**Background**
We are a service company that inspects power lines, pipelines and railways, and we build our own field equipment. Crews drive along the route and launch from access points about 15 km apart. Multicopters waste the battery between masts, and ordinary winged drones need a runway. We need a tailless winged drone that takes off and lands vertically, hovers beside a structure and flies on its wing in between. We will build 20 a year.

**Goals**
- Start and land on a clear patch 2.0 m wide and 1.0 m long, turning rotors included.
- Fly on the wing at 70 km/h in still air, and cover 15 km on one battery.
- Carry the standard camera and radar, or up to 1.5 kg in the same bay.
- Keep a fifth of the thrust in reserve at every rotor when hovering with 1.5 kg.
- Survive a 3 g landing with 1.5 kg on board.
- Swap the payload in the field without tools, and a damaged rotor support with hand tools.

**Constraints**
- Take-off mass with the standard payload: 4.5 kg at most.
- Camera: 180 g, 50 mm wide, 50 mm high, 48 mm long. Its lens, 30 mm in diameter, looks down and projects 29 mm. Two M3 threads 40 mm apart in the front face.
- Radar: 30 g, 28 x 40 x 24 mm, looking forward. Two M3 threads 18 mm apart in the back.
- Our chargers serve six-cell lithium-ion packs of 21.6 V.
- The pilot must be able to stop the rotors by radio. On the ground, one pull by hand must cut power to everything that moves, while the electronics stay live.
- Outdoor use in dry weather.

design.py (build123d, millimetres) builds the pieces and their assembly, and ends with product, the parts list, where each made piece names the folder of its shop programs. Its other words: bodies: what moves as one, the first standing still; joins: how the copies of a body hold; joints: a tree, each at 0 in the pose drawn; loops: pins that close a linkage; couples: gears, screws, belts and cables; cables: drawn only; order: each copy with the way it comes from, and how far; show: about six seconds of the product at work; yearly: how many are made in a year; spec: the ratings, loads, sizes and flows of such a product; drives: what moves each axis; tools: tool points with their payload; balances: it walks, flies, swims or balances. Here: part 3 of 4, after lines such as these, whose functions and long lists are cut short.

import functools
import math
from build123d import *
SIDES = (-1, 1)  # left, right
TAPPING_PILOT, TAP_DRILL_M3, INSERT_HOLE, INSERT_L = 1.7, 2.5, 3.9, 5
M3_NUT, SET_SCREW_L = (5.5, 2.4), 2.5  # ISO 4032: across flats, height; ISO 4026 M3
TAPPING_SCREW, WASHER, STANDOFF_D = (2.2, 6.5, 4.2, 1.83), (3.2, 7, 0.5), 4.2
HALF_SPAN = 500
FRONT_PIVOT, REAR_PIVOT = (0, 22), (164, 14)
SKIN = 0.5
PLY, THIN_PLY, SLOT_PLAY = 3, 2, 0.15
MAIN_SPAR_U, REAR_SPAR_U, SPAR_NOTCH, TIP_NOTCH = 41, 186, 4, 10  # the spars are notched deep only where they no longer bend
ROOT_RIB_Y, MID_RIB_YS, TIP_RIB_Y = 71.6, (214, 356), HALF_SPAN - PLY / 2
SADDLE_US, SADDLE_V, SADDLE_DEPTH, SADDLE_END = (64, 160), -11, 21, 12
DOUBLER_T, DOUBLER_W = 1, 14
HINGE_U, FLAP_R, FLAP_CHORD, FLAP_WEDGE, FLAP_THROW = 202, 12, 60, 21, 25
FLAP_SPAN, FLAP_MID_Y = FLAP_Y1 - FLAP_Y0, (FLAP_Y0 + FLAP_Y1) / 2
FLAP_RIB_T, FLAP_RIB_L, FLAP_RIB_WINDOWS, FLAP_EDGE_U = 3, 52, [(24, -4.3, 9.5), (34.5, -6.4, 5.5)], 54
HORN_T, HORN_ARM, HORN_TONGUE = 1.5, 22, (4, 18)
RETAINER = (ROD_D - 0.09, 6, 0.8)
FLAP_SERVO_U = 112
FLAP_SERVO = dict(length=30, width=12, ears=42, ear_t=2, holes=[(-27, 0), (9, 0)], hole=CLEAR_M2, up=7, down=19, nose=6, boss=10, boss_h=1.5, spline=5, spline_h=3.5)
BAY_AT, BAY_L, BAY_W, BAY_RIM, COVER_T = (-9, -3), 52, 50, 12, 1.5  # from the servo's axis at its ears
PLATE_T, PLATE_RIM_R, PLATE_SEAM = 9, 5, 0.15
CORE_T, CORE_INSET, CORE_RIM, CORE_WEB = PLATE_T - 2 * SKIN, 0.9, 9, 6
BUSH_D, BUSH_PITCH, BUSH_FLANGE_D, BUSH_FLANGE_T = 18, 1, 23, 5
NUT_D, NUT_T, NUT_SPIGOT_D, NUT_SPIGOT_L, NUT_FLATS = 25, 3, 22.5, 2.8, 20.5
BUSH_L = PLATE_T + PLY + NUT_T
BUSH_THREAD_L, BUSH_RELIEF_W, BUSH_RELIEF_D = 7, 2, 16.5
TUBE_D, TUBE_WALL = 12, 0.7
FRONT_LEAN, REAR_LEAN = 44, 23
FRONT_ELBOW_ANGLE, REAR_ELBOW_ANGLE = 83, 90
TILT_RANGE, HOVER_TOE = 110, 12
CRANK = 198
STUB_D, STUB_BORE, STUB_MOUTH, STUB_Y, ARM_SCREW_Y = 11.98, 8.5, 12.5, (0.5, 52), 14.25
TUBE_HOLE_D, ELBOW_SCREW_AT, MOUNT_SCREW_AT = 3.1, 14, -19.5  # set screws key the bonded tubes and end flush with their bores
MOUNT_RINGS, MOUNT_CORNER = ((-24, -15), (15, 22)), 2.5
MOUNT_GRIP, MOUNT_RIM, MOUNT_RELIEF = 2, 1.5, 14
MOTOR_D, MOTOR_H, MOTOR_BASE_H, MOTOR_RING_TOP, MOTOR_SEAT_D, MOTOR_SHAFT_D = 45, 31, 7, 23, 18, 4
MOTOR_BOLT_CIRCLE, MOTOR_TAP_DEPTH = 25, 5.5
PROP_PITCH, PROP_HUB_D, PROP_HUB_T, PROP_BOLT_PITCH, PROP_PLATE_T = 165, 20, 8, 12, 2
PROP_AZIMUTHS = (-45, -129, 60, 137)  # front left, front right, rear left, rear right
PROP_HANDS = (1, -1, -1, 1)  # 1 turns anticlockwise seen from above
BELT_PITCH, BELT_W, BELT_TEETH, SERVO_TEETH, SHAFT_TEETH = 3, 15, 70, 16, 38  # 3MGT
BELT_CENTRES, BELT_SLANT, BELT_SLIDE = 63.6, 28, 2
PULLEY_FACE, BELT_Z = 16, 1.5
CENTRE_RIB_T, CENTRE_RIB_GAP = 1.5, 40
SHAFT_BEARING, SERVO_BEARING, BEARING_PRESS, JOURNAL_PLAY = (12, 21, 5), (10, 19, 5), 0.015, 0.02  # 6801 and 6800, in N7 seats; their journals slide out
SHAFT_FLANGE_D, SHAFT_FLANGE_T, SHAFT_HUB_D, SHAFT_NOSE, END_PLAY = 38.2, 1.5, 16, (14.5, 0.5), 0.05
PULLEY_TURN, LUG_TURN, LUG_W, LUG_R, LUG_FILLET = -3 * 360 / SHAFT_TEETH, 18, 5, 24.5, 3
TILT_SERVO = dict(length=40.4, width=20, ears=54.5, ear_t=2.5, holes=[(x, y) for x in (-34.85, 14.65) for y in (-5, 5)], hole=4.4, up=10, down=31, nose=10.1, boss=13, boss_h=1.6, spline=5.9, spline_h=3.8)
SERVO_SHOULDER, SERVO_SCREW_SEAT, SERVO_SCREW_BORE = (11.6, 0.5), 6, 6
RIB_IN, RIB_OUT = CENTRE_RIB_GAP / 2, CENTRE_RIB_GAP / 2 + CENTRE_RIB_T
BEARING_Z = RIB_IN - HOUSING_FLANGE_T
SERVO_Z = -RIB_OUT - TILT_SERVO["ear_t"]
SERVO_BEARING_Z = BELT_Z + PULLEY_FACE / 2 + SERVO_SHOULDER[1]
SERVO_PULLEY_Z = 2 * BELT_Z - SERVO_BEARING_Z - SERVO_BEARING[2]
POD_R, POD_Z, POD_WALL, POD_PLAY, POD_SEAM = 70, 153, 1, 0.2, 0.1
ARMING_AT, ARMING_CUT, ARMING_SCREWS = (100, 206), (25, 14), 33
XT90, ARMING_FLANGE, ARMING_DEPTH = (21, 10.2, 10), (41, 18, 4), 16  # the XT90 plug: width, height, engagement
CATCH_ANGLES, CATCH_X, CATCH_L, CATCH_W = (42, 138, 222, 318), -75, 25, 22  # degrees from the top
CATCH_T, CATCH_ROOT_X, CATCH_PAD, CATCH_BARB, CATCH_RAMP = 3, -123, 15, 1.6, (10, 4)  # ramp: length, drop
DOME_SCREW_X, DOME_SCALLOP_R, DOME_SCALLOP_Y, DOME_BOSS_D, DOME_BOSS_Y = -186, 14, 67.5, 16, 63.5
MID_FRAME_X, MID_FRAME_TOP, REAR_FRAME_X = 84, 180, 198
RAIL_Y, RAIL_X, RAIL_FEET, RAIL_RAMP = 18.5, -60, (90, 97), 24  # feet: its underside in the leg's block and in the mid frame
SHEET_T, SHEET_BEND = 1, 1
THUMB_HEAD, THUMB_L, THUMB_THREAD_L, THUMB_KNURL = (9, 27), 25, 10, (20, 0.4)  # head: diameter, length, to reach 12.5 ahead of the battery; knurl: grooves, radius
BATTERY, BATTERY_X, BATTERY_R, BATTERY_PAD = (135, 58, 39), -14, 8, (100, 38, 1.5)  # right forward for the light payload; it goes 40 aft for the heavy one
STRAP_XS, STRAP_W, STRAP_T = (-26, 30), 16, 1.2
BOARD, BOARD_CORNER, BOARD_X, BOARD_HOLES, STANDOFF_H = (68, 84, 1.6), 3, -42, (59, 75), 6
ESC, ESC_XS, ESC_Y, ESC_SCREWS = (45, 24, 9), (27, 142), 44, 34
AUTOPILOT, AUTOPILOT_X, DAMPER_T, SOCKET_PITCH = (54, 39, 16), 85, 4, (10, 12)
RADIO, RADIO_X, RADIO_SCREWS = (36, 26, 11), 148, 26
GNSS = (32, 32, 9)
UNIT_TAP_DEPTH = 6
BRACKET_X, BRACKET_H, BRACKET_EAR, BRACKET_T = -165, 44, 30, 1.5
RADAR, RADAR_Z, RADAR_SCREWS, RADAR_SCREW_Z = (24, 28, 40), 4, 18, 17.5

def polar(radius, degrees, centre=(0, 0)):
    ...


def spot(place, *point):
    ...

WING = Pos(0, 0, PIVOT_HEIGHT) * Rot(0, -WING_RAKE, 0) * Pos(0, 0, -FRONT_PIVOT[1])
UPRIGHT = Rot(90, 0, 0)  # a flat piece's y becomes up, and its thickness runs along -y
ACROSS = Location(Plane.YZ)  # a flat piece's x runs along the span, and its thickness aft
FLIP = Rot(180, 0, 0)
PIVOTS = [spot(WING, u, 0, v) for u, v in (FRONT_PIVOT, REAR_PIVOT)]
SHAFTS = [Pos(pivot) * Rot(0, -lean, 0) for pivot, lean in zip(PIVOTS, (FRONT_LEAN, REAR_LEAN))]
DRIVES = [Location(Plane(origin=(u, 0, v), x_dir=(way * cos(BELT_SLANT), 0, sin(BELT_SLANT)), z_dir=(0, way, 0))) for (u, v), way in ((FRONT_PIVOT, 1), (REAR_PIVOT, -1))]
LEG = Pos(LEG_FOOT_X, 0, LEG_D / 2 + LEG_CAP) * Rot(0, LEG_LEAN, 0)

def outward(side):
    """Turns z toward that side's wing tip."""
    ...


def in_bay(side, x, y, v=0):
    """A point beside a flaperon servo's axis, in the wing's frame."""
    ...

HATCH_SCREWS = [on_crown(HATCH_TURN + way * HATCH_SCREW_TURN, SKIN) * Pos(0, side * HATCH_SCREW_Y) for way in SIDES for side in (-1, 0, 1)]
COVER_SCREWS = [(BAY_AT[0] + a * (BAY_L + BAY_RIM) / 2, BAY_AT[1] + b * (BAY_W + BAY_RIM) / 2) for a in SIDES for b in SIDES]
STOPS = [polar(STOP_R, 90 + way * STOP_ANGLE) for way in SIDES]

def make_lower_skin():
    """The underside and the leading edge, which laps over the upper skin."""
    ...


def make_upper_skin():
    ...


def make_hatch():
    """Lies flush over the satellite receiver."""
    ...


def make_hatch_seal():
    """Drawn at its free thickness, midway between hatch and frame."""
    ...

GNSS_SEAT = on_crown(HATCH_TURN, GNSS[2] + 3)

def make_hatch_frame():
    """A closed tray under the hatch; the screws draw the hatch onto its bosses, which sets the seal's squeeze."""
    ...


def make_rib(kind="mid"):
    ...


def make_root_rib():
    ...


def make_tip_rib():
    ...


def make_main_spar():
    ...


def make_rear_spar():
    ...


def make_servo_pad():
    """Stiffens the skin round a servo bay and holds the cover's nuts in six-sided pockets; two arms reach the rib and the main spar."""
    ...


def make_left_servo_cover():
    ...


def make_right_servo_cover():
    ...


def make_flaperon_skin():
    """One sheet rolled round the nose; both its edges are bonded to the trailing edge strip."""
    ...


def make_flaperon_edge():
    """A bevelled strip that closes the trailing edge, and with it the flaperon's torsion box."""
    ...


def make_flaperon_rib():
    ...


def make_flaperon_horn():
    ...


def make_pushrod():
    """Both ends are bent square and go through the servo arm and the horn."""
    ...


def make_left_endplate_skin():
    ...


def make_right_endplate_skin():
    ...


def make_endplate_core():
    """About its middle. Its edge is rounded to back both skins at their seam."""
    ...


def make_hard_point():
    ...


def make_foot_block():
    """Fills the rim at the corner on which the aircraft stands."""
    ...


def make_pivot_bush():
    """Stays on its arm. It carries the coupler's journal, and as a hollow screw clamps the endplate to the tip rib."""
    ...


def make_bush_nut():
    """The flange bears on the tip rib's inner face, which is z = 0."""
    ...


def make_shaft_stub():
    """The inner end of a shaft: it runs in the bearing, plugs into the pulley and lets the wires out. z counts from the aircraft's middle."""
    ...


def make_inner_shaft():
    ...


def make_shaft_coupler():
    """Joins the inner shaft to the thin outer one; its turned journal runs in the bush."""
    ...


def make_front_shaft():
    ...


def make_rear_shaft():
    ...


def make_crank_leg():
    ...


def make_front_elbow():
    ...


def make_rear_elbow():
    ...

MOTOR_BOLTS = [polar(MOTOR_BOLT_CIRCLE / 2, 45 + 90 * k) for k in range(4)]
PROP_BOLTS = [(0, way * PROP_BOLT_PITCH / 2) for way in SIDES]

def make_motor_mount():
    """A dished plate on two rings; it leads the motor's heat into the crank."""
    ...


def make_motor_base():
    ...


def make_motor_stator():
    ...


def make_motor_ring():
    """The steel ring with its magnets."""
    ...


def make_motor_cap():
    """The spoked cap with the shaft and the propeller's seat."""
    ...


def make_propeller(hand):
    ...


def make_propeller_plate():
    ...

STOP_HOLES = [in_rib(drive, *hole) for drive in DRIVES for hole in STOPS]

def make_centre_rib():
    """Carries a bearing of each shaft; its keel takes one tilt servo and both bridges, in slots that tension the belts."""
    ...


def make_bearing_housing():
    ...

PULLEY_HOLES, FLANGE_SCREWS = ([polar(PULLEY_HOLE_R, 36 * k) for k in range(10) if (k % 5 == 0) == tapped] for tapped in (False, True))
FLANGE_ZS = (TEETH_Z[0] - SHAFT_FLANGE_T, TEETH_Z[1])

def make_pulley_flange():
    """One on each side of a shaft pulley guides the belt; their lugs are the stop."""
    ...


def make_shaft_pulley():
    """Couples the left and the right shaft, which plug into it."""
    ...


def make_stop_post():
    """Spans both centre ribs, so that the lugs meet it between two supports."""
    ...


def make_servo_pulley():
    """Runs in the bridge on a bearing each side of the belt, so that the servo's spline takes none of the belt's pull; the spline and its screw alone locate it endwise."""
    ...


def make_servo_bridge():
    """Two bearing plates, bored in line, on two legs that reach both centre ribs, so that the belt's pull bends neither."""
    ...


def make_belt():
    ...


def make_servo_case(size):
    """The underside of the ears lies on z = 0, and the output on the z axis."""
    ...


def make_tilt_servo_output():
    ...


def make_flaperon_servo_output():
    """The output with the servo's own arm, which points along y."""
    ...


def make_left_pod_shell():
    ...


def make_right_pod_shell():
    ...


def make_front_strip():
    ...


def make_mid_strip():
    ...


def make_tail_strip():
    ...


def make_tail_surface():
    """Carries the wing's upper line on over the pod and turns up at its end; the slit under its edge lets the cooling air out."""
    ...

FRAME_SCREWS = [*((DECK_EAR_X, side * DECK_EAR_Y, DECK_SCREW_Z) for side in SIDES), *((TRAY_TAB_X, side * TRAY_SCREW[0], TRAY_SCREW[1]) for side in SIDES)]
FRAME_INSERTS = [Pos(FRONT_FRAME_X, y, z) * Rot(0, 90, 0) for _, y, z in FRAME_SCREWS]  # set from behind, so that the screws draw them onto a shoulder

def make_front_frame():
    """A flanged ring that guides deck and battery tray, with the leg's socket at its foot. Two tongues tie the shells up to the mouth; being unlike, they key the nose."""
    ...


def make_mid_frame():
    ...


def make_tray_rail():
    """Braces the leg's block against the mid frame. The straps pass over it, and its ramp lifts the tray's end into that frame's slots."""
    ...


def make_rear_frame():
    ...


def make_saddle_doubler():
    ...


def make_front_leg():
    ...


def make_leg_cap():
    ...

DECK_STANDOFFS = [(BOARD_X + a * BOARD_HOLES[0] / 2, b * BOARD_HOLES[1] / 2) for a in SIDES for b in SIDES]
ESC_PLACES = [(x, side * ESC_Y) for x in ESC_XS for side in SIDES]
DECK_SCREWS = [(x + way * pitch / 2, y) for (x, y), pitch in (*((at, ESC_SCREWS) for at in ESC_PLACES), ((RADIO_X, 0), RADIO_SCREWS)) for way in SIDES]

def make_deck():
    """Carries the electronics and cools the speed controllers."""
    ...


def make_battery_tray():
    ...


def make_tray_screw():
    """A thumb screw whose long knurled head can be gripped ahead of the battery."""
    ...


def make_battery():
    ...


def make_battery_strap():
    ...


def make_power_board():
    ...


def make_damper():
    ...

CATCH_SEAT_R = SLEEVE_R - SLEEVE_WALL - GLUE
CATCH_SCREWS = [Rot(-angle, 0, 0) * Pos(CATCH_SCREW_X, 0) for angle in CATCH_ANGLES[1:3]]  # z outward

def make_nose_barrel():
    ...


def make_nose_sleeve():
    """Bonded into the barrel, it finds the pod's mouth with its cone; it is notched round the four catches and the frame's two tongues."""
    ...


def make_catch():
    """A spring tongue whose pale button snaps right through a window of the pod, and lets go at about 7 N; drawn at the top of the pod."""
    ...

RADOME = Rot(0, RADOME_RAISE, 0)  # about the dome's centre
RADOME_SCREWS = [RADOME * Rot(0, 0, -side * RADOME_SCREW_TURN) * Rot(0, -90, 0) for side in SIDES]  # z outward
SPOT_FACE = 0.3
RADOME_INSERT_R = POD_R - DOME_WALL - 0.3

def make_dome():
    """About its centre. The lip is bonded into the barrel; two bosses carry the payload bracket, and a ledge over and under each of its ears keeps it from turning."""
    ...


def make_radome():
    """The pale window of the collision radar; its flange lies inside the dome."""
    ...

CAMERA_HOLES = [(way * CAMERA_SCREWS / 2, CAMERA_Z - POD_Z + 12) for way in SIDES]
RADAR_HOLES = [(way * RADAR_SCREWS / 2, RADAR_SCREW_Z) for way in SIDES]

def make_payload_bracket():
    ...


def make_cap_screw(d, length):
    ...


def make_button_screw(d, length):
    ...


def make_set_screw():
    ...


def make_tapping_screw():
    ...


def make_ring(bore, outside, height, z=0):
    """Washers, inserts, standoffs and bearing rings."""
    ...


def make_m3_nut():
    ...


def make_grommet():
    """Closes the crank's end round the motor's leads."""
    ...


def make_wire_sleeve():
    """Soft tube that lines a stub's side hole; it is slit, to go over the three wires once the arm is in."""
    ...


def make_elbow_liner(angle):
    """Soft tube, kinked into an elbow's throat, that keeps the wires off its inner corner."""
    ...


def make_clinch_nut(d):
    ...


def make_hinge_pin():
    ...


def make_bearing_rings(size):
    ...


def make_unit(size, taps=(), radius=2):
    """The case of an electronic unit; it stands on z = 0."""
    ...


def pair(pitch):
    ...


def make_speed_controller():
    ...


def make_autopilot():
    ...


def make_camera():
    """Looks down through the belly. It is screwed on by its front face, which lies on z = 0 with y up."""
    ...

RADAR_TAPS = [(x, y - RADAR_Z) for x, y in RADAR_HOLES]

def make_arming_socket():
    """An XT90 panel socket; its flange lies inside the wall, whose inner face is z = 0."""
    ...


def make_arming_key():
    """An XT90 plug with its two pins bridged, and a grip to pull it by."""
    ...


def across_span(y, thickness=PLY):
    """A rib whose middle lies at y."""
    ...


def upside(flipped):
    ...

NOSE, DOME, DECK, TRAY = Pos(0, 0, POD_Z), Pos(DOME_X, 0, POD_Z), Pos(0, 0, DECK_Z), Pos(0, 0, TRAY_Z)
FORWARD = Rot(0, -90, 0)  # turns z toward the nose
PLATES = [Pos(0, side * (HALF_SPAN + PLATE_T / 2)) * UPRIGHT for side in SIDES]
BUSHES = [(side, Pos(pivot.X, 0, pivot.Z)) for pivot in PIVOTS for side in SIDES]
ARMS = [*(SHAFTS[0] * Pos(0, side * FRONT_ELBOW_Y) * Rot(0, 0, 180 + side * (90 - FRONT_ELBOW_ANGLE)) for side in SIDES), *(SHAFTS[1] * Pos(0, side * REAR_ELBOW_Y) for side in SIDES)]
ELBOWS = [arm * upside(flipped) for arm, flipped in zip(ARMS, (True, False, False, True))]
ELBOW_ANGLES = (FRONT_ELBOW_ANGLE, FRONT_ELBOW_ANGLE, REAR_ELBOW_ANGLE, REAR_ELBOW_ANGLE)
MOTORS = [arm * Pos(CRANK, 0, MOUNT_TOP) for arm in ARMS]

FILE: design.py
ROTORS = [motor * Rot(0, 0, azimuth) for motor, azimuth in zip(MOTORS, PROP_AZIMUTHS)]
TILTS = [WING * drive for drive in DRIVES]
PULLEYS = [tilt * Rot(0, 0, PULLEY_TURN) for tilt in TILTS]
STUBS = [pulley * Rot(0, 90 - 90 * side * way, 0) for pulley, way in zip(PULLEYS, (1, -1)) for side in SIDES]
TILT_SERVOS = [tilt * Pos(0, BELT_CENTRES) for tilt in TILTS]
SERVO_SEATS = [servo * Pos(0, 0, z) for servo in TILT_SERVOS for z in (SERVO_PULLEY_Z, SERVO_BEARING_Z)]
BEARING_SEATS = [tilt * upside(flipped) * Pos(0, 0, BEARING_Z) for tilt in TILTS for flipped in (True, False)]
SET_SCREW_R = TUBE_D / 2 - TUBE_WALL + SET_SCREW_L
ELBOW_SCREWS = [elbow * Pos(*polar(ELBOW_SCREW_AT, turn)) * upside(flipped) * Pos(0, 0, SET_SCREW_R) for elbow, angle in zip(ELBOWS, ELBOW_ANGLES) for turn in (0, angle) for flipped in (False, True)]
CATCH_NUT_R = math.sqrt((CATCH_SEAT_R - CATCH_T) ** 2 - (M3_NUT[0] / 2) ** 2)
FLAP_SERVOS = [WING * in_bay(side, 0, 0, FLAP_R) * outward(side) for side in SIDES]
FLAPERONS = [WING * Pos(HINGE_U, side * FLAP_MID_Y, FLAP_R) for side in SIDES]
PUSHRODS = [WING * Pos(FLAP_SERVO_U, side * FLAP_MID_Y, FLAP_R - HORN_ARM) * upside(side < 0) for side in SIDES]
SADDLES = [(side, WING * Pos(u, 0, SADDLE_V) * outward(side)) for side in SIDES for u in SADDLE_US]
ARMING = Pos(ARMING_AT[0], POD_R - POD_WALL, ARMING_AT[1]) * outward(1)
BRACKET_BACK, BRACKET_FRONT = NOSE * Pos(BRACKET_X, 0) * ACROSS, NOSE * Pos(BRACKET_X - BRACKET_T, 0) * ACROSS * Rot(0, 180, 0)
DOME_SCREWS = [NOSE * Pos(DOME_SCREW_X, 0) * outward(side) for side in SIDES]
ON_DECK = DECK * Pos(0, 0, SHEET_T)

if __name__ == "__main__":
    rib, root_rib, tip_rib, centre_rib, servo_pad = make_rib(), make_root_rib(), make_tip_rib(), make_centre_rib(), make_servo_pad()
    flaperon_skin, flaperon_rib, flaperon_horn, pushrod = make_flaperon_skin(), make_flaperon_rib(), make_flaperon_horn(), make_pushrod()
    left_skin, right_skin, core, hard_point, foot_block = make_left_endplate_skin(), make_right_endplate_skin(), make_endplate_core(), make_hard_point(), make_foot_block()
    bush, bush_nut, crank_leg, front_elbow, rear_elbow, mount = make_pivot_bush(), make_bush_nut(), make_crank_leg(), make_front_elbow(), make_rear_elbow(), make_motor_mount()
    motor_base, stator, motor_ring, motor_cap, propeller_plate = make_motor_base(), make_motor_stator(), make_motor_ring(), make_motor_cap(), make_propeller_plate()
    propellers = {hand: make_propeller(hand) for hand in SIDES}
    housing, shaft_pulley, servo_pulley, bridge, belt = make_bearing_housing(), make_shaft_pulley(), make_servo_pulley(), make_servo_bridge(), make_belt()
    tilt_servo, tilt_output, flaperon_servo, flaperon_output = make_servo_case(TILT_SERVO), make_tilt_servo_output(), make_servo_case(FLAP_SERVO), make_flaperon_servo_output()
    (shaft_inner, shaft_outer), (servo_inner, servo_outer) = make_bearing_rings(SHAFT_BEARING), make_bearing_rings(SERVO_BEARING)
    doubler, catch, strap, controller, rail = make_saddle_doubler(), make_catch(), make_battery_strap(), make_speed_controller(), make_tray_rail()
    inner_shaft, coupler, pulley_flange, flaperon_edge = make_inner_shaft(), make_shaft_coupler(), make_pulley_flange(), make_flaperon_edge()
    cap_6, button_6, cap_10, tapping_screw, hinge_pin = make_cap_screw(3, 6), make_button_screw(3, 6), make_cap_screw(3, 10), make_tapping_screw(), make_hinge_pin()
    button_5, button_14, button_16, m4_8, m5_8 = make_button_screw(3, 5), make_button_screw(3, 14), make_button_screw(3, 16), make_button_screw(4, 8), make_button_screw(5, 8)
    set_screw, m4_nut, m5_nut = make_set_screw(), make_clinch_nut(4), make_clinch_nut(5)
    washer, retainer, wire_sleeve = make_ring(*WASHER), make_ring(*RETAINER), make_wire_sleeve()
    front_shaft, rear_shaft, stub, stop_post = make_front_shaft(), make_rear_shaft(), make_shaft_stub(), make_stop_post()
    front_liner, rear_liner = make_elbow_liner(FRONT_ELBOW_ANGLE), make_elbow_liner(REAR_ELBOW_ANGLE)
    button_8, tray_screw, m3_nut, grommet = make_button_screw(3, 8), make_tray_screw(), make_m3_nut(), make_grommet()
    standoff, m3_insert, m4_insert = make_ring(3, STANDOFF_D, STANDOFF_H), make_ring(3, 4, INSERT_L, -INSERT_L), make_ring(4, 5, 6, -6)

    assembly = Compound(children=[
        WING * make_lower_skin(),  # Lower skin-1
        WING * make_upper_skin(),  # Upper skin-1
        WING * make_hatch(),  # Hatch-1
        WING * make_hatch_frame(),  # Hatch frame-1
        WING * make_hatch_seal(),  # Hatch seal-1
        *[WING * place * tapping_screw for place in HATCH_SCREWS],  # Hatch screw
        WING * GNSS_SEAT * make_unit(GNSS),  # Satellite receiver-1
        WING * Pos(MAIN_SPAR_U - THIN_PLY / 2, 0) * ACROSS * make_main_spar(),  # Main spar-1
        WING * Pos(REAR_SPAR_U - THIN_PLY / 2, 0) * ACROSS * make_rear_spar(),  # Rear spar-1
        *[across_span(side * ROOT_RIB_Y) * root_rib for side in SIDES],  # Root rib
        *[across_span(side * y, THIN_PLY) * rib for side in SIDES for y in MID_RIB_YS],  # Rib
        *[across_span(side * TIP_RIB_Y) * tip_rib for side in SIDES],  # Tip rib
        *[WING * in_bay(side, 0, 0, SKIN + PLY * (side < 0)) * upside(side < 0) * servo_pad for side in SIDES],  # Servo pad
        WING * in_bay(-1, 0, 0) * make_left_servo_cover(),  # Left servo cover-1
        WING * in_bay(1, 0, 0) * make_right_servo_cover(),  # Right servo cover-1
        *[WING * in_bay(side, *at, -COVER_T) * FLIP * button_5 for side in SIDES for at in COVER_SCREWS],  # Cover screw
        *[WING * in_bay(side, *at, SKIN) * m3_nut for side in SIDES for at in COVER_SCREWS],  # Cover nut
        *[place * flaperon_servo for place in FLAP_SERVOS],  # Flaperon servo
        *[place * Rot(0, 0, 90 - 90 * side) * flaperon_output for place, side in zip(FLAP_SERVOS, SIDES)],  # Flaperon servo arm
        *[place * Pos(*at, FLAP_SERVO["ear_t"]) * tapping_screw for place in FLAP_SERVOS for at in FLAP_SERVO["holes"]],  # Flaperon servo screw
        *[place * flaperon_skin for place in FLAPERONS],  # Flaperon skin
        *[place * flaperon_edge for place in FLAPERONS],  # Flaperon edge
        *[place * Pos(0, y) * UPRIGHT * flaperon_rib for place in FLAPERONS for y in (FLAP_RIB_T - FLAP_SPAN / 2, -HORN_T / 2, FLAP_SPAN / 2)],  # Flaperon rib
        *[place * Pos(0, HORN_T / 2) * UPRIGHT * flaperon_horn for place in FLAPERONS],  # Flaperon horn
        *[WING * Pos(HINGE_U, side * y, FLAP_R) * outward(side * way) * hinge_pin for side in SIDES for y, way in ((ROOT_RIB_Y - PLY / 2, 1), (HALF_SPAN, -1))],  # Hinge pin
        *[place * pushrod for place in PUSHRODS],  # Pushrod
        *[place * Pos(u, -HORN_T / 2 - POD_PLAY) * UPRIGHT * retainer for place in PUSHRODS for u in (0, HINGE_U - FLAP_SERVO_U)],  # Rod retainer

        *[place * left_skin for place in PLATES],  # Left endplate skin
        *[place * right_skin for place in PLATES],  # Right endplate skin
        *[place * core for place in PLATES],  # Endplate core
        *[place * Pos(pivot.X, pivot.Z, -CORE_T / 2) * hard_point for place in PLATES for pivot in PIVOTS],  # Hard point
        *[place * foot_block for place in PLATES],  # Foot block
        *[place * outward(side) * Pos(0, 0, HALF_SPAN + PLATE_T) * bush for side, place in BUSHES],  # Pivot bush
        *[WING * Pos(u, side * (HALF_SPAN - PLY), v) * outward(side) * bush_nut for u, v in (FRONT_PIVOT, REAR_PIVOT) for side in SIDES],  # Bush nut

        *[SHAFTS[0] * upside(side < 0) * front_shaft for side in SIDES],  # Front shaft
        *[SHAFTS[1] * upside(side < 0) * rear_shaft for side in SIDES],  # Rear shaft
        *[place * stub for place in STUBS],  # Shaft stub
        *[place * inner_shaft for place in STUBS],  # Inner shaft
        *[place * coupler for place in STUBS],  # Shaft coupler
        *[place * wire_sleeve for place in STUBS],  # Wire sleeve
        *[place * Pos(0, SHAFT_HUB_D / 2, ARM_SCREW_Y) * outward(1) * button_16 for place in STUBS],  # Arm screw
        *[place * front_elbow for place in ELBOWS[:2]],  # Front elbow
        *[place * rear_elbow for place in ELBOWS[2:]],  # Rear elbow
        *[place * front_liner for place in ELBOWS[:2]],  # Front elbow liner
        *[place * rear_liner for place in ELBOWS[2:]],  # Rear elbow liner
        *[place * crank_leg for place in ARMS],  # Crank leg
        *[place * Pos(CRANK, 0) * mount for place in ARMS],  # Motor mount
        *[place * set_screw for place in ELBOW_SCREWS],  # Elbow screw
        *[place * Pos(CRANK + MOUNT_SCREW_AT, 0, -SET_SCREW_R) * FLIP * set_screw for place in ARMS],  # Mount screw
        *[place * Pos(CRANK + MOUNT_RINGS[1][1], 0) * ACROSS * grommet for place in ARMS],  # Grommet
        *[place * motor_base for place in MOTORS],  # Motor base
        *[place * stator for place in MOTORS],  # Motor stator
        *[place * motor_ring for place in ROTORS],  # Motor magnet ring
        *[place * motor_cap for place in ROTORS],  # Motor bell
        *[place * Pos(*at, -MOUNT_GRIP) * FLIP * cap_6 for place in MOTORS for at in MOTOR_BOLTS],  # Motor screw
        *[place * Pos(0, 0, MOTOR_H) * propellers[hand] for place, hand in zip(ROTORS, PROP_HANDS) if hand > 0],  # Anticlockwise propeller
        *[place * Pos(0, 0, MOTOR_H) * propellers[hand] for place, hand in zip(ROTORS, PROP_HANDS) if hand < 0],  # Clockwise propeller
        *[place * Pos(0, 0, MOTOR_H + PROP_HUB_T) * propeller_plate for place in ROTORS],  # Propeller plate
        *[place * Pos(*at, MOTOR_H + PROP_HUB_T + PROP_PLATE_T) * button_14 for place in ROTORS for at in PROP_BOLTS],  # Propeller screw

        *[across_span(side * (RIB_IN + CENTRE_RIB_T / 2), CENTRE_RIB_T) * centre_rib for side in SIDES],  # Centre rib
        *[place * Pos(*at) * stop_post for place in TILTS for at in STOPS],  # Stop post
        *[WING * Pos(u, side * RIB_OUT, v) * outward(side) * cap_6 for side in SIDES for u, v in STOP_HOLES],  # Post screw
        *[place * housing for place in BEARING_SEATS],  # Bearing housing
        *[place * shaft_outer for place in BEARING_SEATS],  # Shaft bearing outer ring
        *[place * shaft_inner for place in BEARING_SEATS],  # Shaft bearing inner ring
        *[place * shaft_pulley for place in PULLEYS],  # Shaft pulley
        *[place * Pos(0, 0, z) * pulley_flange for place in PULLEYS for z in FLANGE_ZS],  # Pulley flange
        *[place * Pos(*at, BELT_Z) * upside(flipped) * Pos(0, 0, PULLEY_FACE / 2 + SHAFT_FLANGE_T) * button_6 for place in PULLEYS for flipped in (True, False) for at in FLANGE_SCREWS],  # Flange screw
        *[place * Pos(0, 0, BELT_Z) * belt for place in TILTS],  # Belt
        *[place * Pos(0, 0, SERVO_Z) * tilt_servo for place in TILT_SERVOS],  # Tilt servo
        *[place * Pos(0, 0, SERVO_Z) * tilt_output for place in TILT_SERVOS],  # Tilt servo output
        *[place * Pos(0, 0, SERVO_PULLEY_Z) * servo_pulley for place in TILT_SERVOS],  # Servo pulley
        *[place * Pos(0, 0, SERVO_PULLEY_Z + SERVO_SCREW_SEAT) * cap_6 for place in TILT_SERVOS],  # Pulley screw
        *[place * Pos(0, 0, -RIB_IN) * bridge for place in TILT_SERVOS],  # Servo bridge
        *[place * servo_outer for place in SERVO_SEATS],  # Servo bearing outer ring
        *[place * servo_inner for place in SERVO_SEATS],  # Servo bearing inner ring
        *[place * Pos(*at, SERVO_Z) * FLIP * washer for place in TILT_SERVOS for at in TILT_SERVO["holes"]],  # Servo washer
        *[place * Pos(*at, SERVO_Z - WASHER[2]) * FLIP * cap_10 for place in TILT_SERVOS for at in TILT_SERVO["holes"]],  # Tilt servo screw
        *[place * Pos(*at, RIB_OUT) * washer for place in TILT_SERVOS for at in TILT_SERVO["holes"]],  # Bridge washer
        *[place * Pos(*at, RIB_OUT + WASHER[2]) * cap_6 for place in TILT_SERVOS for at in TILT_SERVO["holes"]],  # Bridge screw

        Pos() * make_left_pod_shell(),  # Left pod shell-1
        Pos() * make_right_pod_shell(),  # Right pod shell-1
        Pos() * make_tail_surface(),  # Tail surface-1
        Pos() * make_front_frame(),  # Front frame-1
        Pos(MID_FRAME_X, 0) * ACROSS * make_mid_frame(),  # Mid frame-1
        Pos(REAR_FRAME_X, 0) * ACROSS * make_rear_frame(),  # Rear frame-1
        *[Pos(0, side * RAIL_Y + PLY / 2) * UPRIGHT * rail for side in SIDES],  # Tray rail
        Pos() * make_front_strip(),  # Front strip-1
        Pos() * make_mid_strip(),  # Mid strip-1
        Pos() * make_tail_strip(),  # Tail strip-1
        *[place * m3_insert for place in FRAME_INSERTS],  # Frame insert
        LEG * make_front_leg(),  # Front leg-1
        LEG * make_leg_cap(),  # Leg cap-1
        *[WING * Pos(sum(SADDLE_US) / 2, side * (POD_R - POD_WALL), SADDLE_V) * outward(-side) * doubler for side in SIDES],  # Saddle doubler
        *[place * Pos(0, 0, POD_R - POD_WALL - DOUBLER_T) * FLIP * m4_nut for _, place in SADDLES],  # Saddle nut
        *[place * Pos(0, 0, ROOT_RIB_Y + PLY / 2) * m4_8 for _, place in SADDLES],  # Saddle screw
        ARMING * make_arming_socket(),  # Arming socket-1
        *[ARMING * Pos(*at, POD_WALL) * button_5 for at in pair(ARMING_SCREWS)],  # Socket screw
        ARMING * Pos(0, 0, POD_WALL) * make_arming_key(),  # Arming key-1
        DECK * make_deck(),  # Deck-1
        *[DECK * Pos(*at) * standoff for at in DECK_STANDOFFS],  # Standoff
        DECK * Pos(BOARD_X, 0, STANDOFF_H) * make_power_board(),  # Power board-1
        *[DECK * Pos(*at, STANDOFF_H + BOARD[2]) * button_5 for at in DECK_STANDOFFS],  # Board screw
        *[ON_DECK * Pos(*at) * controller for at in ESC_PLACES],  # Speed controller
        ON_DECK * Pos(RADIO_X, 0) * make_unit(RADIO, pair(RADIO_SCREWS)),  # Radio-1
        *[DECK * Pos(*at) * FLIP * button_5 for at in DECK_SCREWS],  # Deck screw
        ON_DECK * Pos(AUTOPILOT_X, 0) * make_damper(),  # Damper-1
        ON_DECK * Pos(AUTOPILOT_X, 0, DAMPER_T) * make_autopilot(),  # Autopilot-1
        TRAY * make_battery_tray(),  # Battery tray-1
        TRAY * Pos(sum(STRAP_XS) / 2, 0, SHEET_T) * make_unit(BATTERY_PAD),  # Battery pad-1
        TRAY * Pos(BATTERY_X, 0, SHEET_T + BATTERY_PAD[2]) * make_battery(),  # Battery-1
        *[TRAY * Pos(x, 0, SHEET_T) * strap for x in STRAP_XS],  # Battery strap
        *[Pos(*at) * FORWARD * Pos(0, 0, SHEET_T) * cap_6 for at in FRAME_SCREWS[:2]],  # Frame screw
        *[Pos(*at) * FORWARD * Pos(0, 0, SHEET_T) * tray_screw for at in FRAME_SCREWS[2:]],  # Tray screw

        NOSE * make_nose_barrel(),  # Nose barrel-1
        NOSE * make_nose_sleeve(),  # Nose sleeve-1
        *[NOSE * Rot(-angle, 0, 0) * catch for angle in CATCH_ANGLES],  # Catch
        *[NOSE * place * Pos(0, 0, POD_R) * button_8 for place in CATCH_SCREWS],  # Catch screw
        *[NOSE * place * Pos(0, 0, CATCH_NUT_R) * FLIP * m3_nut for place in CATCH_SCREWS],  # Catch nut
        DOME * make_dome(),  # Dome-1
        DOME * make_radome(),  # Radome-1
        *[DOME * place * Pos(0, 0, RADOME_INSERT_R) * m4_insert for place in RADOME_SCREWS],  # Radome insert
        *[DOME * place * Pos(0, 0, POD_R - SPOT_FACE) * m4_8 for place in RADOME_SCREWS],  # Radome screw
        NOSE * make_payload_bracket(),  # Payload bracket-1
        *[place * Pos(0, 0, DOME_BOSS_Y - BRACKET_T) * FLIP * m5_nut for place in DOME_SCREWS],  # Bracket nut
        *[place * Pos(0, 0, DOME_SCALLOP_Y) * m5_8 for place in DOME_SCREWS],  # Dome screw
        BRACKET_BACK * make_camera(),  # Camera-1
        *[BRACKET_FRONT * Pos(*at) * button_5 for at in CAMERA_HOLES],  # Camera screw
        BRACKET_FRONT * Pos(0, RADAR_Z) * make_unit((RADAR[1], RADAR[2], RADAR[0]), RADAR_TAPS),  # Radar-1
        *[BRACKET_BACK * Pos(*at) * button_5 for at in RADAR_HOLES],  # Radar screw
    ])


# Product

def copies(name, *numbers):
    return [f"{name}-{n}" for n in numbers]


def share(name, count, k):
    """The copies of the k-th set, where each set has count of them."""
    return copies(name, *range(k * count + 1, (k + 1) * count + 1))


def numbered(k, *names):
    return [f"{name}-{k + 1}" for name in names]


def point(place, *at):
    return [round(value, 3) for value in spot(place, *(at or (0, 0, 0)))]


def way(place, *direction):
    return [round(value, 5) for value in spot(place, *(direction or (0, 0, 1))) - place.position]


def put(names, direction=None, travel=30):
    names = [names] if isinstance(names, str) else names
    return {"put": names, "from": list(direction), "travel": travel} if direction else {"put": names}


def group(name, *steps):
    return {"group": name, "steps": list(steps)}


def made(name, material, finish, **words):
    return {name: {"folder": name.lower().replace(" ", "_"), "material": material, "finish": finish, **words}}


def unit(bought, grams, finish, material="ABS", **words):
    return {"bought": bought, "grams": grams, "finish": finish, "material": material, **words}


def taps(places, z=0, depth=UNIT_TAP_DEPTH):
    return [{"male": False, "d": 3, "pitch": 0.5, "from": [x, y, z], "to": [x, y, z + depth]} for x, y in places]


CARBON, PALE, DARK, BLADE = "#1d1e21 plastic", "#e9e9e4 plastic", "#17181a paint", "#5c626e plastic"
CARBON_PAINT, PALE_PAINT = "#1d1e21 paint", "#e9e9e4 paint"
ALUMINIUM, SHEET_ALUMINIUM, TUBE_ALUMINIUM = "aluminium 6061-T6", "aluminium 5052-H32", "aluminium 7075-T6"
MOTOR = "brushless outrunner motor 4010, 475 rpm/V, 22.2 V 500 W"
TILT_UNIT = "brushless steel-geared servo 40 x 20 with absolute encoder and CAN, 18 to 28 V 3.5 A, 8 N m, 360 degrees"
FLAP_UNIT = "metal-geared wing hobby servo 30 x 12, 7.4 V, 0.8 N m"
THRUST = 22  # newtons from one rotor at full power
ENDS, HANDS = ("front", "rear"), ("left", "right")
CORNERS = [f"{end} {hand}" for end in ENDS for hand in HANDS]
PROPELLERS = ["Anticlockwise propeller-1", "Clockwise propeller-1", "Clockwise propeller-2", "Anticlockwise propeller-2"]
SHAFT_NAMES, ELBOW_NAMES, LINERS = ([*copies(f"Front {name}", 1, 2), *copies(f"Rear {name}", 1, 2)] for name in ("shaft", "elbow", "elbow liner"))
COVERS, SHELLS, SPARS = ["Left servo cover-1", "Right servo cover-1"], ["Left pod shell-1", "Right pod shell-1"], ["Main spar-1", "Rear spar-1"]
PLY_RIBS = [*copies("Root rib", 1, 2), *share("Rib", 4, 0), *copies("Tip rib", 1, 2)]
STRIPS = ["Front strip-1", "Mid strip-1", "Tail strip-1"]
SEATS = ((1, 4), (2, 3))  # the bearings of the left and of the right centre rib
WING_UP, WING_DOWN, WING_AFT, WING_FORWARD = (way(WING, *direction) for direction in ((0, 0, 1), (0, 0, -1), (1, 0, 0), (-1, 0, 0)))
LEFT, RIGHT, AHEAD, ASTERN, ABOVE, BELOW = [0, -1, 0], [0, 1, 0], [-1, 0, 0], [1, 0, 0], [0, 0, 1], [0, 0, -1]
OUT, IN = (LEFT, RIGHT), (RIGHT, LEFT)

PIECES = {
    **made("Lower skin", "plywood", CARBON_PAINT), **made("Upper skin", "plywood", CARBON_PAINT), **made("Hatch", "plywood", CARBON_PAINT), **made("Hatch frame", "resin", "black plastic"),
    **made("Main spar", "plywood", "plywood"), **made("Rear spar", "plywood", "plywood"), **made("Root rib", "plywood", DARK), **made("Rib", "plywood", "plywood"), **made("Tip rib", "plywood", DARK),
    **made("Servo pad", "plywood", "plywood"), **made("Left servo cover", "ASA", CARBON), **made("Right servo cover", "ASA", CARBON),
    **made("Flaperon skin", "plywood", CARBON_PAINT), **made("Flaperon edge", "spruce", CARBON_PAINT), **made("Flaperon rib", "ASA", CARBON), **made("Flaperon horn", SHEET_ALUMINIUM, "aluminium"), **made("Pushrod", "stainless steel 304", "stainless steel"),
    **made("Left endplate skin", "ASA", CARBON), **made("Right endplate skin", "ASA", CARBON), **made("Endplate core", "foam", "white plastic"), **made("Hard point", "plywood", "plywood"), **made("Foot block", "ASA", "black plastic"),
    **made("Pivot bush", "acetal (POM)", "white plastic", threads=[{"male": True, "d": BUSH_D, "pitch": BUSH_PITCH, "from": [0, 0, -BUSH_L], "to": [0, 0, BUSH_THREAD_L - BUSH_L]}]),
    **made("Bush nut", ALUMINIUM, "aluminium", threads=[{"male": False, "d": BUSH_D, "pitch": BUSH_PITCH, "from": [0, 0, -NUT_T], "to": [0, 0, NUT_SPIGOT_L]}]),
    **made("Front shaft", TUBE_ALUMINIUM, DARK), **made("Rear shaft", TUBE_ALUMINIUM, DARK), **made("Front elbow", ALUMINIUM, DARK), **made("Rear elbow", ALUMINIUM, DARK), **made("Crank leg", TUBE_ALUMINIUM, DARK),
    **made("Inner shaft", TUBE_ALUMINIUM, "aluminium"), **made("Shaft coupler", TUBE_ALUMINIUM, "aluminium"), **made("Pulley flange", ALUMINIUM, "aluminium"),
    **made("Shaft stub", TUBE_ALUMINIUM, "aluminium"), **made("Stop post", TUBE_ALUMINIUM, "aluminium"), **made("Motor mount", ALUMINIUM, PALE_PAINT), **made("Propeller plate", SHEET_ALUMINIUM, DARK),
    **made("Centre rib", ALUMINIUM, "aluminium"), **made("Bearing housing", ALUMINIUM, "aluminium"), **made("Shaft pulley", ALUMINIUM, "aluminium"), **made("Servo pulley", ALUMINIUM, "aluminium"), **made("Servo bridge", ALUMINIUM, "aluminium"),
    **made("Left pod shell", "ASA", CARBON), **made("Right pod shell", "ASA", CARBON), **made("Tail surface", "ASA", CARBON), **made("Front frame", "ASA", "black plastic"), **made("Mid frame", "plywood", "plywood"), **made("Rear frame", "plywood", "plywood"),
    **made("Tray rail", "plywood", "plywood"), **made("Front strip", "ASA", "black plastic"), **made("Mid strip", "ASA", "black plastic"), **made("Tail strip", "ASA", "black plastic"),
    **made("Front leg", ALUMINIUM, DARK), **made("Saddle doubler", SHEET_ALUMINIUM, "aluminium"), **made("Deck", SHEET_ALUMINIUM, "aluminium"), **made("Battery tray", SHEET_ALUMINIUM, "aluminium"),
    **made("Tray screw", TUBE_ALUMINIUM, "aluminium", threads=[{"male": True, "d": 3, "pitch": 0.5, "from": [0, 0, -THUMB_L], "to": [0, 0, THUMB_THREAD_L - THUMB_L]}]),
    **made("Power board", "FR4", "green plastic"), **made("Damper", "foam", "grey plastic"),
    **made("Nose barrel", "ASA", CARBON), **made("Nose sleeve", "ASA", CARBON), **made("Catch", "ASA", PALE), **made("Dome", "resin", DARK), **made("Radome", "resin", PALE), **made("Payload bracket", SHEET_ALUMINIUM, "aluminium"),

    "Motor base": unit(MOTOR, 17, "aluminium", ALUMINIUM, threads=taps(MOTOR_BOLTS, 0, MOTOR_TAP_DEPTH)),
    "Motor stator": unit(MOTOR, 50, "copper", "copper"),
    "Motor magnet ring": unit(MOTOR, 33, DARK, "mild steel S235"),
    "Motor bell": unit(MOTOR, 12, "aluminium", ALUMINIUM, threads=taps(PROP_BOLTS, MOTOR_H, -MOTOR_TAP_DEPTH)),
    "Anticlockwise propeller": unit("carbon propeller 13 x 6.5, anticlockwise", 16, BLADE, "PA6-GF30"),
    "Clockwise propeller": unit("carbon propeller 13 x 6.5, clockwise", 16, BLADE, "PA6-GF30"),
    "Tilt servo": unit(TILT_UNIT, 97, DARK, ALUMINIUM),
    "Tilt servo output": unit(TILT_UNIT, 1, "steel", "steel C45", threads=taps([(0, 0)], TILT_SERVO["up"] + TILT_SERVO["boss_h"] + TILT_SERVO["spline_h"], -5)),
    "Flaperon servo": unit(FLAP_UNIT, 21, "black plastic"),
    "Flaperon servo arm": unit(FLAP_UNIT, 1, "black plastic", "PA6-GF30"),
    "Belt": unit(f"timing belt {BELT_TEETH * BELT_PITCH}-3MGT-{BELT_W}, glass cord", 7, "black rubber", "rubber", flexible=True),
    "Speed controller": unit("speed controller for brushless motors, six cells, 40 A", 26, DARK, ALUMINIUM, threads=taps(pair(ESC_SCREWS))),
    "Autopilot": unit("autopilot with inertial sensors, barometer and servo rail, 5 V 2.5 W", 38, "#3b3f45 plastic"),
    "Radio": unit("long-range data radio for command, telemetry and video, with Ethernet port and aerial, 5 V 5 W", 20, "aluminium", ALUMINIUM, threads=taps(pair(RADIO_SCREWS))),
    "Satellite receiver": unit("RTK satellite receiver with patch aerial and compass, 5 V 0.5 W", 16, "black plastic"),
    "Camera": unit("inspection camera with zoom lens, image stabiliser and Ethernet video, 9 to 26 V 5 W", 180, "#2b2d31 paint", ALUMINIUM, threads=taps(CAMERA_HOLES)),
    "Radar": unit("collision radar 77 GHz, 9 to 26 V 2 W", 30, "#d9d6cc plastic", threads=taps(RADAR_TAPS)),
    "Battery": unit("lithium-ion battery pack 6S2P of tabless 18650 cells, 21.6 V 6 Ah 110 A, with protection and thermistor", 610, "#2456a6 plastic", "PVC"),
    "Battery pad": unit("self-adhesive hook-and-loop tape 38 x 100, both halves", 3, "black fabric", "fabric"),
    "Battery strap": unit("hook-and-loop battery strap 16 x 250", 4, "black fabric", "fabric", flexible=True),
    "Arming socket": unit("XT90 panel socket, 90 A", 13, "yellow plastic", "PA6", threads=taps(pair(ARMING_SCREWS), 0, -ARMING_FLANGE[2])),
    "Arming key": unit("XT90 arming plug, bridged, with spark suppressor, 90 A", 12, "red plastic", "PA6"),
    "Leg cap": unit("vinyl end cap for 10 mm tube", 0.9, "black rubber", "rubber"),
    "Grommet": unit("open rubber grommet for 12 mm tube, bore 8", 0.4, "black rubber", "rubber"),
    "Rod retainer": unit("push-on retainer for 2 mm rod", 0.1, "blackened steel", "spring steel", flexible=True),
    "Wire sleeve": unit("silicone tube 6 x 8, cut to length and slit", 0.2, "black rubber", "silicone"),
    "Hatch seal": unit("self-adhesive EPDM foam tape 3 x 1, cut to length", 0.2, "black rubber", "foam"),
    **{f"{end} elbow liner": unit("silicone sleeving 9.5 x 10.5, cut to length", 0.3, "black rubber", "silicone") for end in ("Front", "Rear")},
    "Radome screw": {"bought": "ISO7380 M4x8", "finish": "stainless steel"},
    "Dome screw": {"bought": "ISO7380 M5x8", "finish": "stainless steel"},
    "Catch screw": {"bought": "ISO7380 M3x8", "finish": "blackened steel"},
    **{name: {"bought": standard} for standard, names in {
        "BEARING 6801": ("Shaft bearing outer ring", "Shaft bearing inner ring"), "BEARING 6800": ("Servo bearing outer ring", "Servo bearing inner ring"),
        "TAPPING 2.2x6.5": ("Hatch screw", "Flaperon servo screw"), "ISO2338 3x8": ("Hinge pin",), "ISO7089 M3": ("Servo washer", "Bridge washer"),
        "ISO4762 M3x6": ("Pulley screw", "Frame screw", "Post screw", "Motor screw", "Bridge screw"), "ISO4026 M3x2.5": ("Elbow screw", "Mount screw"), "ISO4762 M3x10": ("Tilt servo screw",),
        "ISO7380 M3x5": ("Socket screw", "Board screw", "Deck screw", "Camera screw", "Radar screw", "Cover screw"), "ISO7380 M3x6": ("Flange screw",), "ISO4032 M3": ("Cover nut", "Catch nut"), "ISO7380 M3x14": ("Propeller screw",),
        "ISO7380 M3x16": ("Arm screw",), "ISO7380 M4x8": ("Saddle screw",),
        "INSERT M3x5": ("Frame insert",), "INSERT M4x6": ("Radome insert",), "CLINCH M4": ("Saddle nut",), "CLINCH M5": ("Bracket nut",), "STANDOFF M3x6": ("Standoff",),
    }.items() for name in names},
}

# Screws in metal are set with medium thread locker, all but the tray's two thumb screws
BODIES, JOINTS, DRIVEN, JOINS = {"airframe": ["Lower skin-1"]}, [], [], []


def hinge(name, on, members, place, axis=None, **words):
    BODIES[name] = members
    JOINTS.append({"name": name, "type": "hinge", "on": on, "moves": name, "at": point(place), "axis": axis or way(place), **words})


def join(kind, first, *others):
    JOINS.extend([first, other, kind] for other in others)


for k, (end, lean) in enumerate(zip(ENDS, (FRONT_LEAN, REAR_LEAN))):
    arms = [name for arm in (2 * k, 2 * k + 1) for name in (
        SHAFT_NAMES[arm], ELBOW_NAMES[arm], LINERS[arm], *share("Motor screw", 4, arm), *share("Elbow screw", 4, arm),
        *numbered(arm, "Shaft stub", "Inner shaft", "Shaft coupler", "Arm screw", "Wire sleeve", "Crank leg", "Motor mount", "Mount screw", "Grommet", "Motor base", "Motor stator"))]
    pulley = [f"Shaft pulley-{k + 1}", *share("Pulley flange", 2, k), *share("Flange screw", 4, k), *share("Shaft bearing inner ring", 2, k)]
    hinge(f"{end} tilt", "airframe", [*pulley, *arms], SHAFTS[k], RIGHT, range=[lean - 90, lean - 90 + TILT_RANGE])
    hinge(f"{end} servo", "airframe", [*numbered(k, "Servo pulley", "Tilt servo output", "Pulley screw"), *share("Servo bearing inner ring", 2, k)], TILT_SERVOS[k], RIGHT)
    # The servo holds 3.1 N m for good, and its current limit is set to what the belt bears. Hover asks 3.4, with the full payload 5.8, and full thrust 8.1
    DRIVEN.append({"joint": f"{end} tilt", "by": numbered(k, "Tilt servo", "Tilt servo output"), "rated": 7, "peak": 10, "speed": 120})
    join("press", f"Servo bridge-{k + 1}", *share("Servo bearing outer ring", 2, k))
for k, corner in enumerate(CORNERS):
    hinge(f"{corner} rotor", f"{ENDS[k // 2]} tilt", [*numbered(k, "Motor bell", "Motor magnet ring", "Propeller plate"), PROPELLERS[k], *share("Propeller screw", 2, k)], MOTORS[k])
    # Hover asks 0.2 N m, with the full payload 0.32 at the front, and full thrust 0.42. At top speed the pitch gives 25 m/s; the wing stalls at 15 to 17
    DRIVEN.append({"joint": f"{corner} rotor", "by": numbered(k, "Motor stator", "Motor magnet ring"), "rated": 0.36, "peak": 0.5, "speed": 54000})
    join("glue", *numbered(k, "Inner shaft", "Shaft stub", "Shaft coupler"))
    join("glue", SHAFT_NAMES[k], f"Shaft coupler-{k + 1}")
    join("press", *numbered(k, "Shaft stub", "Wire sleeve"))
    join("glue", ELBOW_NAMES[k], SHAFT_NAMES[k], f"Crank leg-{k + 1}")
    join("glue", *numbered(k, "Crank leg", "Motor mount"))
    join("press", *numbered(k, "Crank leg", "Grommet"))
    join("press", *numbered(k, "Bearing housing", "Shaft bearing outer ring"))
    join("glue", f"Bush nut-{k + 1}", f"Tip rib-{k % 2 + 1}")
    join("press", f"Saddle nut-{k + 1}", f"Saddle doubler-{k // 2 + 1}")
    join("press", f"Standoff-{k + 1}", "Deck-1")
    join("glue", f"Catch-{k + 1}", "Nose sleeve-1")
    join("snap", f"Catch-{k + 1}", SHELLS[CATCH_ANGLES[k] < 180])
for k, hand in enumerate(HANDS):
    hinge(f"{hand} flaperon servo", "airframe", numbered(k, "Flaperon servo arm"), FLAP_SERVOS[k], RIGHT, range=[-FLAP_THROW, FLAP_THROW])
    hinge(f"{hand} pushrod", f"{hand} flaperon servo", [f"Pushrod-{k + 1}", *share("Rod retainer", 2, k)], PUSHRODS[k], RIGHT)
    hinge(f"{hand} flaperon", "airframe", [*numbered(k, "Flaperon skin", "Flaperon edge", "Flaperon horn"), *share("Flaperon rib", 3, k)], FLAPERONS[k], RIGHT)
    DRIVEN.append({"joint": f"{hand} flaperon servo", "by": numbered(k, "Flaperon servo", "Flaperon servo arm"), "rated": 0.3, "peak": 0.8, "speed": 400})
    join("glue", *numbered(k, "Flaperon skin", "Flaperon edge"), *share("Flaperon rib", 3, k))
    join("glue", f"Flaperon horn-{k + 1}", f"Flaperon rib-{3 * k + 2}")
    join("press", f"Pushrod-{k + 1}", *share("Rod retainer", 2, k))  # their teeth bite the rod
    join("glue", f"Root rib-{k + 1}", f"Hinge pin-{2 * k + 1}")
    join("glue", f"Tip rib-{k + 1}", f"Hinge pin-{2 * k + 2}")
    join("glue", f"Servo pad-{k + 1}", "Lower skin-1", "Main spar-1", f"Rib-{2 * k + 1}", *share("Cover nut", 4, k))
    join("glue", f"Centre rib-{k + 1}", *SPARS, "Lower skin-1", *copies("Bearing housing", *SEATS[k]))
    for skin in numbered(k, "Left endplate skin", "Right endplate skin"):
        join("glue", skin, *numbered(k, "Endplate core", "Foot block"), *share("Hard point", 2, k))
    join("glue", *numbered(k, "Left endplate skin", "Right endplate skin"))
    join("glue", SHELLS[k], "Front frame-1", "Mid frame-1", "Rear frame-1", *STRIPS, "Tail surface-1", f"Saddle doubler-{k + 1}")
    join("glue", f"Tray rail-{k + 1}", "Front frame-1", "Mid frame-1")
    join("glue", "Radome-1", f"Radome insert-{k + 1}")
    join("press", "Payload bracket-1", f"Bracket nut-{k + 1}")
    join("tie", f"Battery strap-{k + 1}", "Battery-1")  # closed by hook and loop
for holder in ("Lower skin-1", "Upper skin-1", *SPARS):
    join("glue", holder, *PLY_RIBS)
join("glue", "Upper skin-1", "Lower skin-1", "Hatch frame-1", *SPARS)
join("glue", "Lower skin-1", *SPARS)
join("glue", "Hatch frame-1", "Satellite receiver-1", "Hatch seal-1")
join("press", "Front frame-1", *share("Frame insert", 4, 0))  # melted in hot
join("glue", "Front frame-1", "Front leg-1")
join("press", "Front leg-1", "Leg cap-1")
join("press", "Arming socket-1", "Arming key-1")  # plugged in by hand and held by its contacts
join("glue", "Battery pad-1", "Battery tray-1", "Battery-1")  # the two halves of the tape peel apart
join("glue", "Damper-1", "Deck-1", "Autopilot-1")  # by double-sided tape, as is the satellite receiver
join("glue", "Nose barrel-1", "Nose sleeve-1", "Dome-1")


def drive_half(k):
    """A centre rib with the servo, the bridge and both pulleys of one drive."""
    near, far = (numbered(2 * k + n, "Servo bearing outer ring", "Servo bearing inner ring") for n in (0, 1))
    flange = lambda n, side: [put(f"Pulley flange-{2 * k + n + 1}", side[k], 15), put(share("Flange screw", 2, 2 * k + n), side[k], 15)]
    to_shaft = Vector(way(TILTS[k], 0, -1, 0))
    return [
        group(f"{ENDS[k]} pulley", put(f"Shaft pulley-{k + 1}"), *flange(1, IN)),
        group(f"{ENDS[k]} bridge", put(f"Servo bridge-{k + 1}"), {"put": far, "path": [list(10 * Vector(OUT[k])), list(25 * to_shaft)]}, put(f"Belt-{k + 1}", to_shaft, 25),
              put(f"Servo pulley-{k + 1}", OUT[k], 40), put(near, OUT[k], 15), put(f"@{ENDS[k]} pulley", IN[k], 30), *flange(0, OUT)),
        group(f"{HANDS[k]} drive", put(f"Centre rib-{k + 1}"), put(copies("Bearing housing", *SEATS[k]), IN[k], 10),
              *(put(numbered(seat - 1, "Shaft bearing outer ring", "Shaft bearing inner ring"), IN[k], 10) for seat in SEATS[k]),
              put(numbered(k, "Tilt servo", "Tilt servo output"), OUT[k], 25), put(f"@{ENDS[k]} bridge", IN[k], 20),
              put(share("Servo washer", 4, k), OUT[k]), put(share("Tilt servo screw", 4, k), OUT[k]), put(f"Pulley screw-{k + 1}", IN[k], 30)),
    ]


def wing_side(k):
    hand = HANDS[k]
    return [
        group(f"{hand} bay", put(COVERS[k]), put(numbered(k, "Flaperon servo", "Flaperon servo arm"), WING_UP, 40), put(share("Flaperon servo screw", 2, k), OUT[k], 10)),
        put(f"@{hand} bay", WING_DOWN), put(share("Cover screw", 4, k), WING_DOWN),
        group(f"{hand} flap", put(f"Flaperon skin-{k + 1}"), put(f"Flaperon edge-{k + 1}", LEFT, FLAP_SPAN + 5), put(f"Flaperon rib-{3 * k + 2}", LEFT, FLAP_SPAN / 2),
              put(f"Flaperon rib-{3 * k + 1}", LEFT, 10), put(f"Flaperon rib-{3 * k + 3}", RIGHT, 10), put(f"Flaperon horn-{k + 1}", WING_DOWN)),
        put(f"@{hand} flap", WING_AFT, 80), put(f"Hinge pin-{2 * k + 1}", IN[k], 12), put(f"Hinge pin-{2 * k + 2}", OUT[k], 12),
        put(f"Pushrod-{k + 1}", OUT[k], 12), put(share("Rod retainer", 2, k), IN[k], 8),
    ]


def endplate(k):
    return [
        group(f"{HANDS[k]} endplate", put(f"Left endplate skin-{k + 1}"), put(f"Endplate core-{k + 1}", RIGHT), put([*share("Hard point", 2, k), f"Foot block-{k + 1}"], RIGHT), put(f"Right endplate skin-{k + 1}", RIGHT)),
        put(f"@{HANDS[k]} endplate", OUT[k]),
    ]


def arm(k):
    """An arm is bonded in a jig with its bush on it, and then its wires are drawn in. Their tails lie forward along the thin stub, and a cord pulls
    their plug ahead of it through nut and ribs. The bush is screwed home, and one screw holds the stub."""
    along, thrust, down, radial = way(ARMS[k], 1, 0, 0), way(ARMS[k]), way(ARMS[k], 0, 0, -1), way(STUBS[k], 0, 1, 0)
    inward, screws = IN[k % 2], [put(name, way(place), 10) for name, place in zip(share("Elbow screw", 4, k), ELBOW_SCREWS[4 * k:])]
    return [
        group(f"{CORNERS[k]} motor", put(f"Motor mount-{k + 1}"), put(numbered(k, "Motor base", "Motor stator", "Motor magnet ring", "Motor bell"), thrust), put(share("Motor screw", 4, k), down)),
        group(f"{CORNERS[k]} arm", put(ELBOW_NAMES[k]), {"put": [LINERS[k]], "in_place": "threaded"}, put(SHAFT_NAMES[k], inward, 20), put(f"Crank leg-{k + 1}", along, 20), *screws,
              *(put(name, inward, 50) for name in numbered(k, "Pivot bush", "Shaft coupler", "Inner shaft", "Shaft stub")),
              put(f"@{CORNERS[k]} motor", along, 50), put(f"Mount screw-{k + 1}", down, 10), put(f"Grommet-{k + 1}", along, 10)),
        put(f"@{CORNERS[k]} arm", OUT[k % 2], HALF_SPAN + 30), put(f"Arm screw-{k + 1}", radial, 20), put(f"Wire sleeve-{k + 1}", radial, 8),
    ]


def pod_side(k):
    return [
        group(f"{HANDS[k]} doubler", put(f"Saddle doubler-{k + 1}"), put(share("Saddle nut", 2, k), IN[k], 10)),
        group(f"{HANDS[k]} shell", put(SHELLS[k]), put(f"@{HANDS[k]} doubler", IN[k], 80), *([put("Arming socket-1", LEFT, 80), put(copies("Socket screw", 1, 2), RIGHT)] if k else [])),
    ]


ORDER = [
    *drive_half(0), *drive_half(1),
    put("@left drive"), put(share("Stop post", 4, 0), RIGHT, 50), put(share("Post screw", 4, 0), LEFT), put("@right drive", RIGHT, 60), put(share("Post screw", 4, 1), RIGHT),
    *(put(share(name, 4, k), IN[k]) for k in range(2) for name in ("Bridge washer", "Bridge screw")),
    put("Main spar-1", WING_UP, 60), put("Rear spar-1", WING_AFT), put(PLY_RIBS, WING_UP, 80), put(copies("Servo pad", 1, 2), WING_DOWN), put(share("Cover nut", 8, 0), WING_UP),
    put(copies("Bush nut", 1, 3), RIGHT, 20), put(copies("Bush nut", 2, 4), LEFT, 20),
    group("top", put("Upper skin-1"), put("Hatch frame-1", WING_DOWN, 40)), put("@top", WING_UP, 40), put("Lower skin-1", WING_FORWARD, 240),
    put("Satellite receiver-1", way(WING * GNSS_SEAT)), put("Hatch seal-1", way(WING * GNSS_SEAT)), put("Hatch-1", way(WING * GNSS_SEAT)),
    *(put(f"Hatch screw-{k + 1}", way(WING * place)) for k, place in enumerate(HATCH_SCREWS)),
    *wing_side(0), *wing_side(1),
    *endplate(0), *endplate(1), *(step for k in range(4) for step in arm(k)),
    *pod_side(0), *pod_side(1),
    group("frames", put("Front frame-1"), put(share("Frame insert", 4, 0), ASTERN, 10), put(copies("Tray rail", 1, 2), ASTERN), put("Mid frame-1", ASTERN, 10)),
    group("electronics", put("Deck-1"), put(share("Standoff", 4, 0), BELOW, 10), put([*share("Speed controller", 4, 0), "Radio-1"], ABOVE), put(share("Deck screw", 10, 0), BELOW),
          put("Damper-1", ABOVE), put("Autopilot-1", ABOVE), put("Power board-1", ABOVE), put(share("Board screw", 4, 0), ABOVE)),
    group("pod", put("@left shell"), put("Rear frame-1", RIGHT, 150), put("@frames", RIGHT, 150), put(STRIPS, RIGHT, 150), put("@right shell", RIGHT, 80), put("Tail surface-1", ABOVE),
          put("Front leg-1", way(LEG, 0, 0, -1)), put("Leg cap-1", way(LEG, 0, 0, -1), 15), put("@electronics", AHEAD, 260), put(copies("Frame screw", 1, 2), AHEAD, 50)),
    {"put": ["@pod"], "path": [[0, 0, -28], [-3, 0, 0], [0, 0, -100]]}, put(share("Saddle screw", 2, 0), LEFT), put(share("Saddle screw", 2, 1), RIGHT),
    group("pack", put("Battery tray-1"), put("Battery pad-1", ABOVE), put("Battery-1", ABOVE), {"put": copies("Battery strap", 1, 2), "in_place": "tied"}), put("@pack", AHEAD, 180), put(copies("Tray screw", 1, 2), AHEAD),
    group("payload", put("Payload bracket-1"), put("Bracket nut-1", RIGHT, 10), put("Bracket nut-2", LEFT, 10), put("Radar-1", AHEAD), put(copies("Radar screw", 1, 2), ASTERN), put("Camera-1", ASTERN), put(copies("Camera screw", 1, 2), AHEAD)),
    group("window", put("Radome-1"), *(put(f"Radome insert-{k + 1}", way(place), 10) for k, place in enumerate(RADOME_SCREWS))),
    group("collar", put("Nose barrel-1"), put("Nose sleeve-1", ASTERN, 50), *(put(f"Catch-{k + 1}", way(Rot(-angle, 0, 0), 0, 0, -1), 15) for k, angle in enumerate(CATCH_ANGLES)),
          *(step for k, place in enumerate(CATCH_SCREWS) for step in (put(f"Catch screw-{k + 1}", way(place), 15), put(f"Catch nut-{k + 1}", way(place, 0, 0, -1), 10)))),
    group("nose", put("Dome-1"), put("@window", way(RADOME, 1, 0, 0), 100), *(put(f"Radome screw-{k + 1}", way(place)) for k, place in enumerate(RADOME_SCREWS)),
          put("@payload", ASTERN, 40), put("Dome screw-1", LEFT), put("Dome screw-2", RIGHT), put("@collar", ASTERN, 70)),
    put("@nose", AHEAD, 40),
    *(step for k, motor in enumerate(MOTORS) for step in (put(PROPELLERS[k], way(motor)), put(f"Propeller plate-{k + 1}", way(motor)), put(share("Propeller screw", 2, k), way(motor)))),
    put("Arming key-1", RIGHT, 15),
]
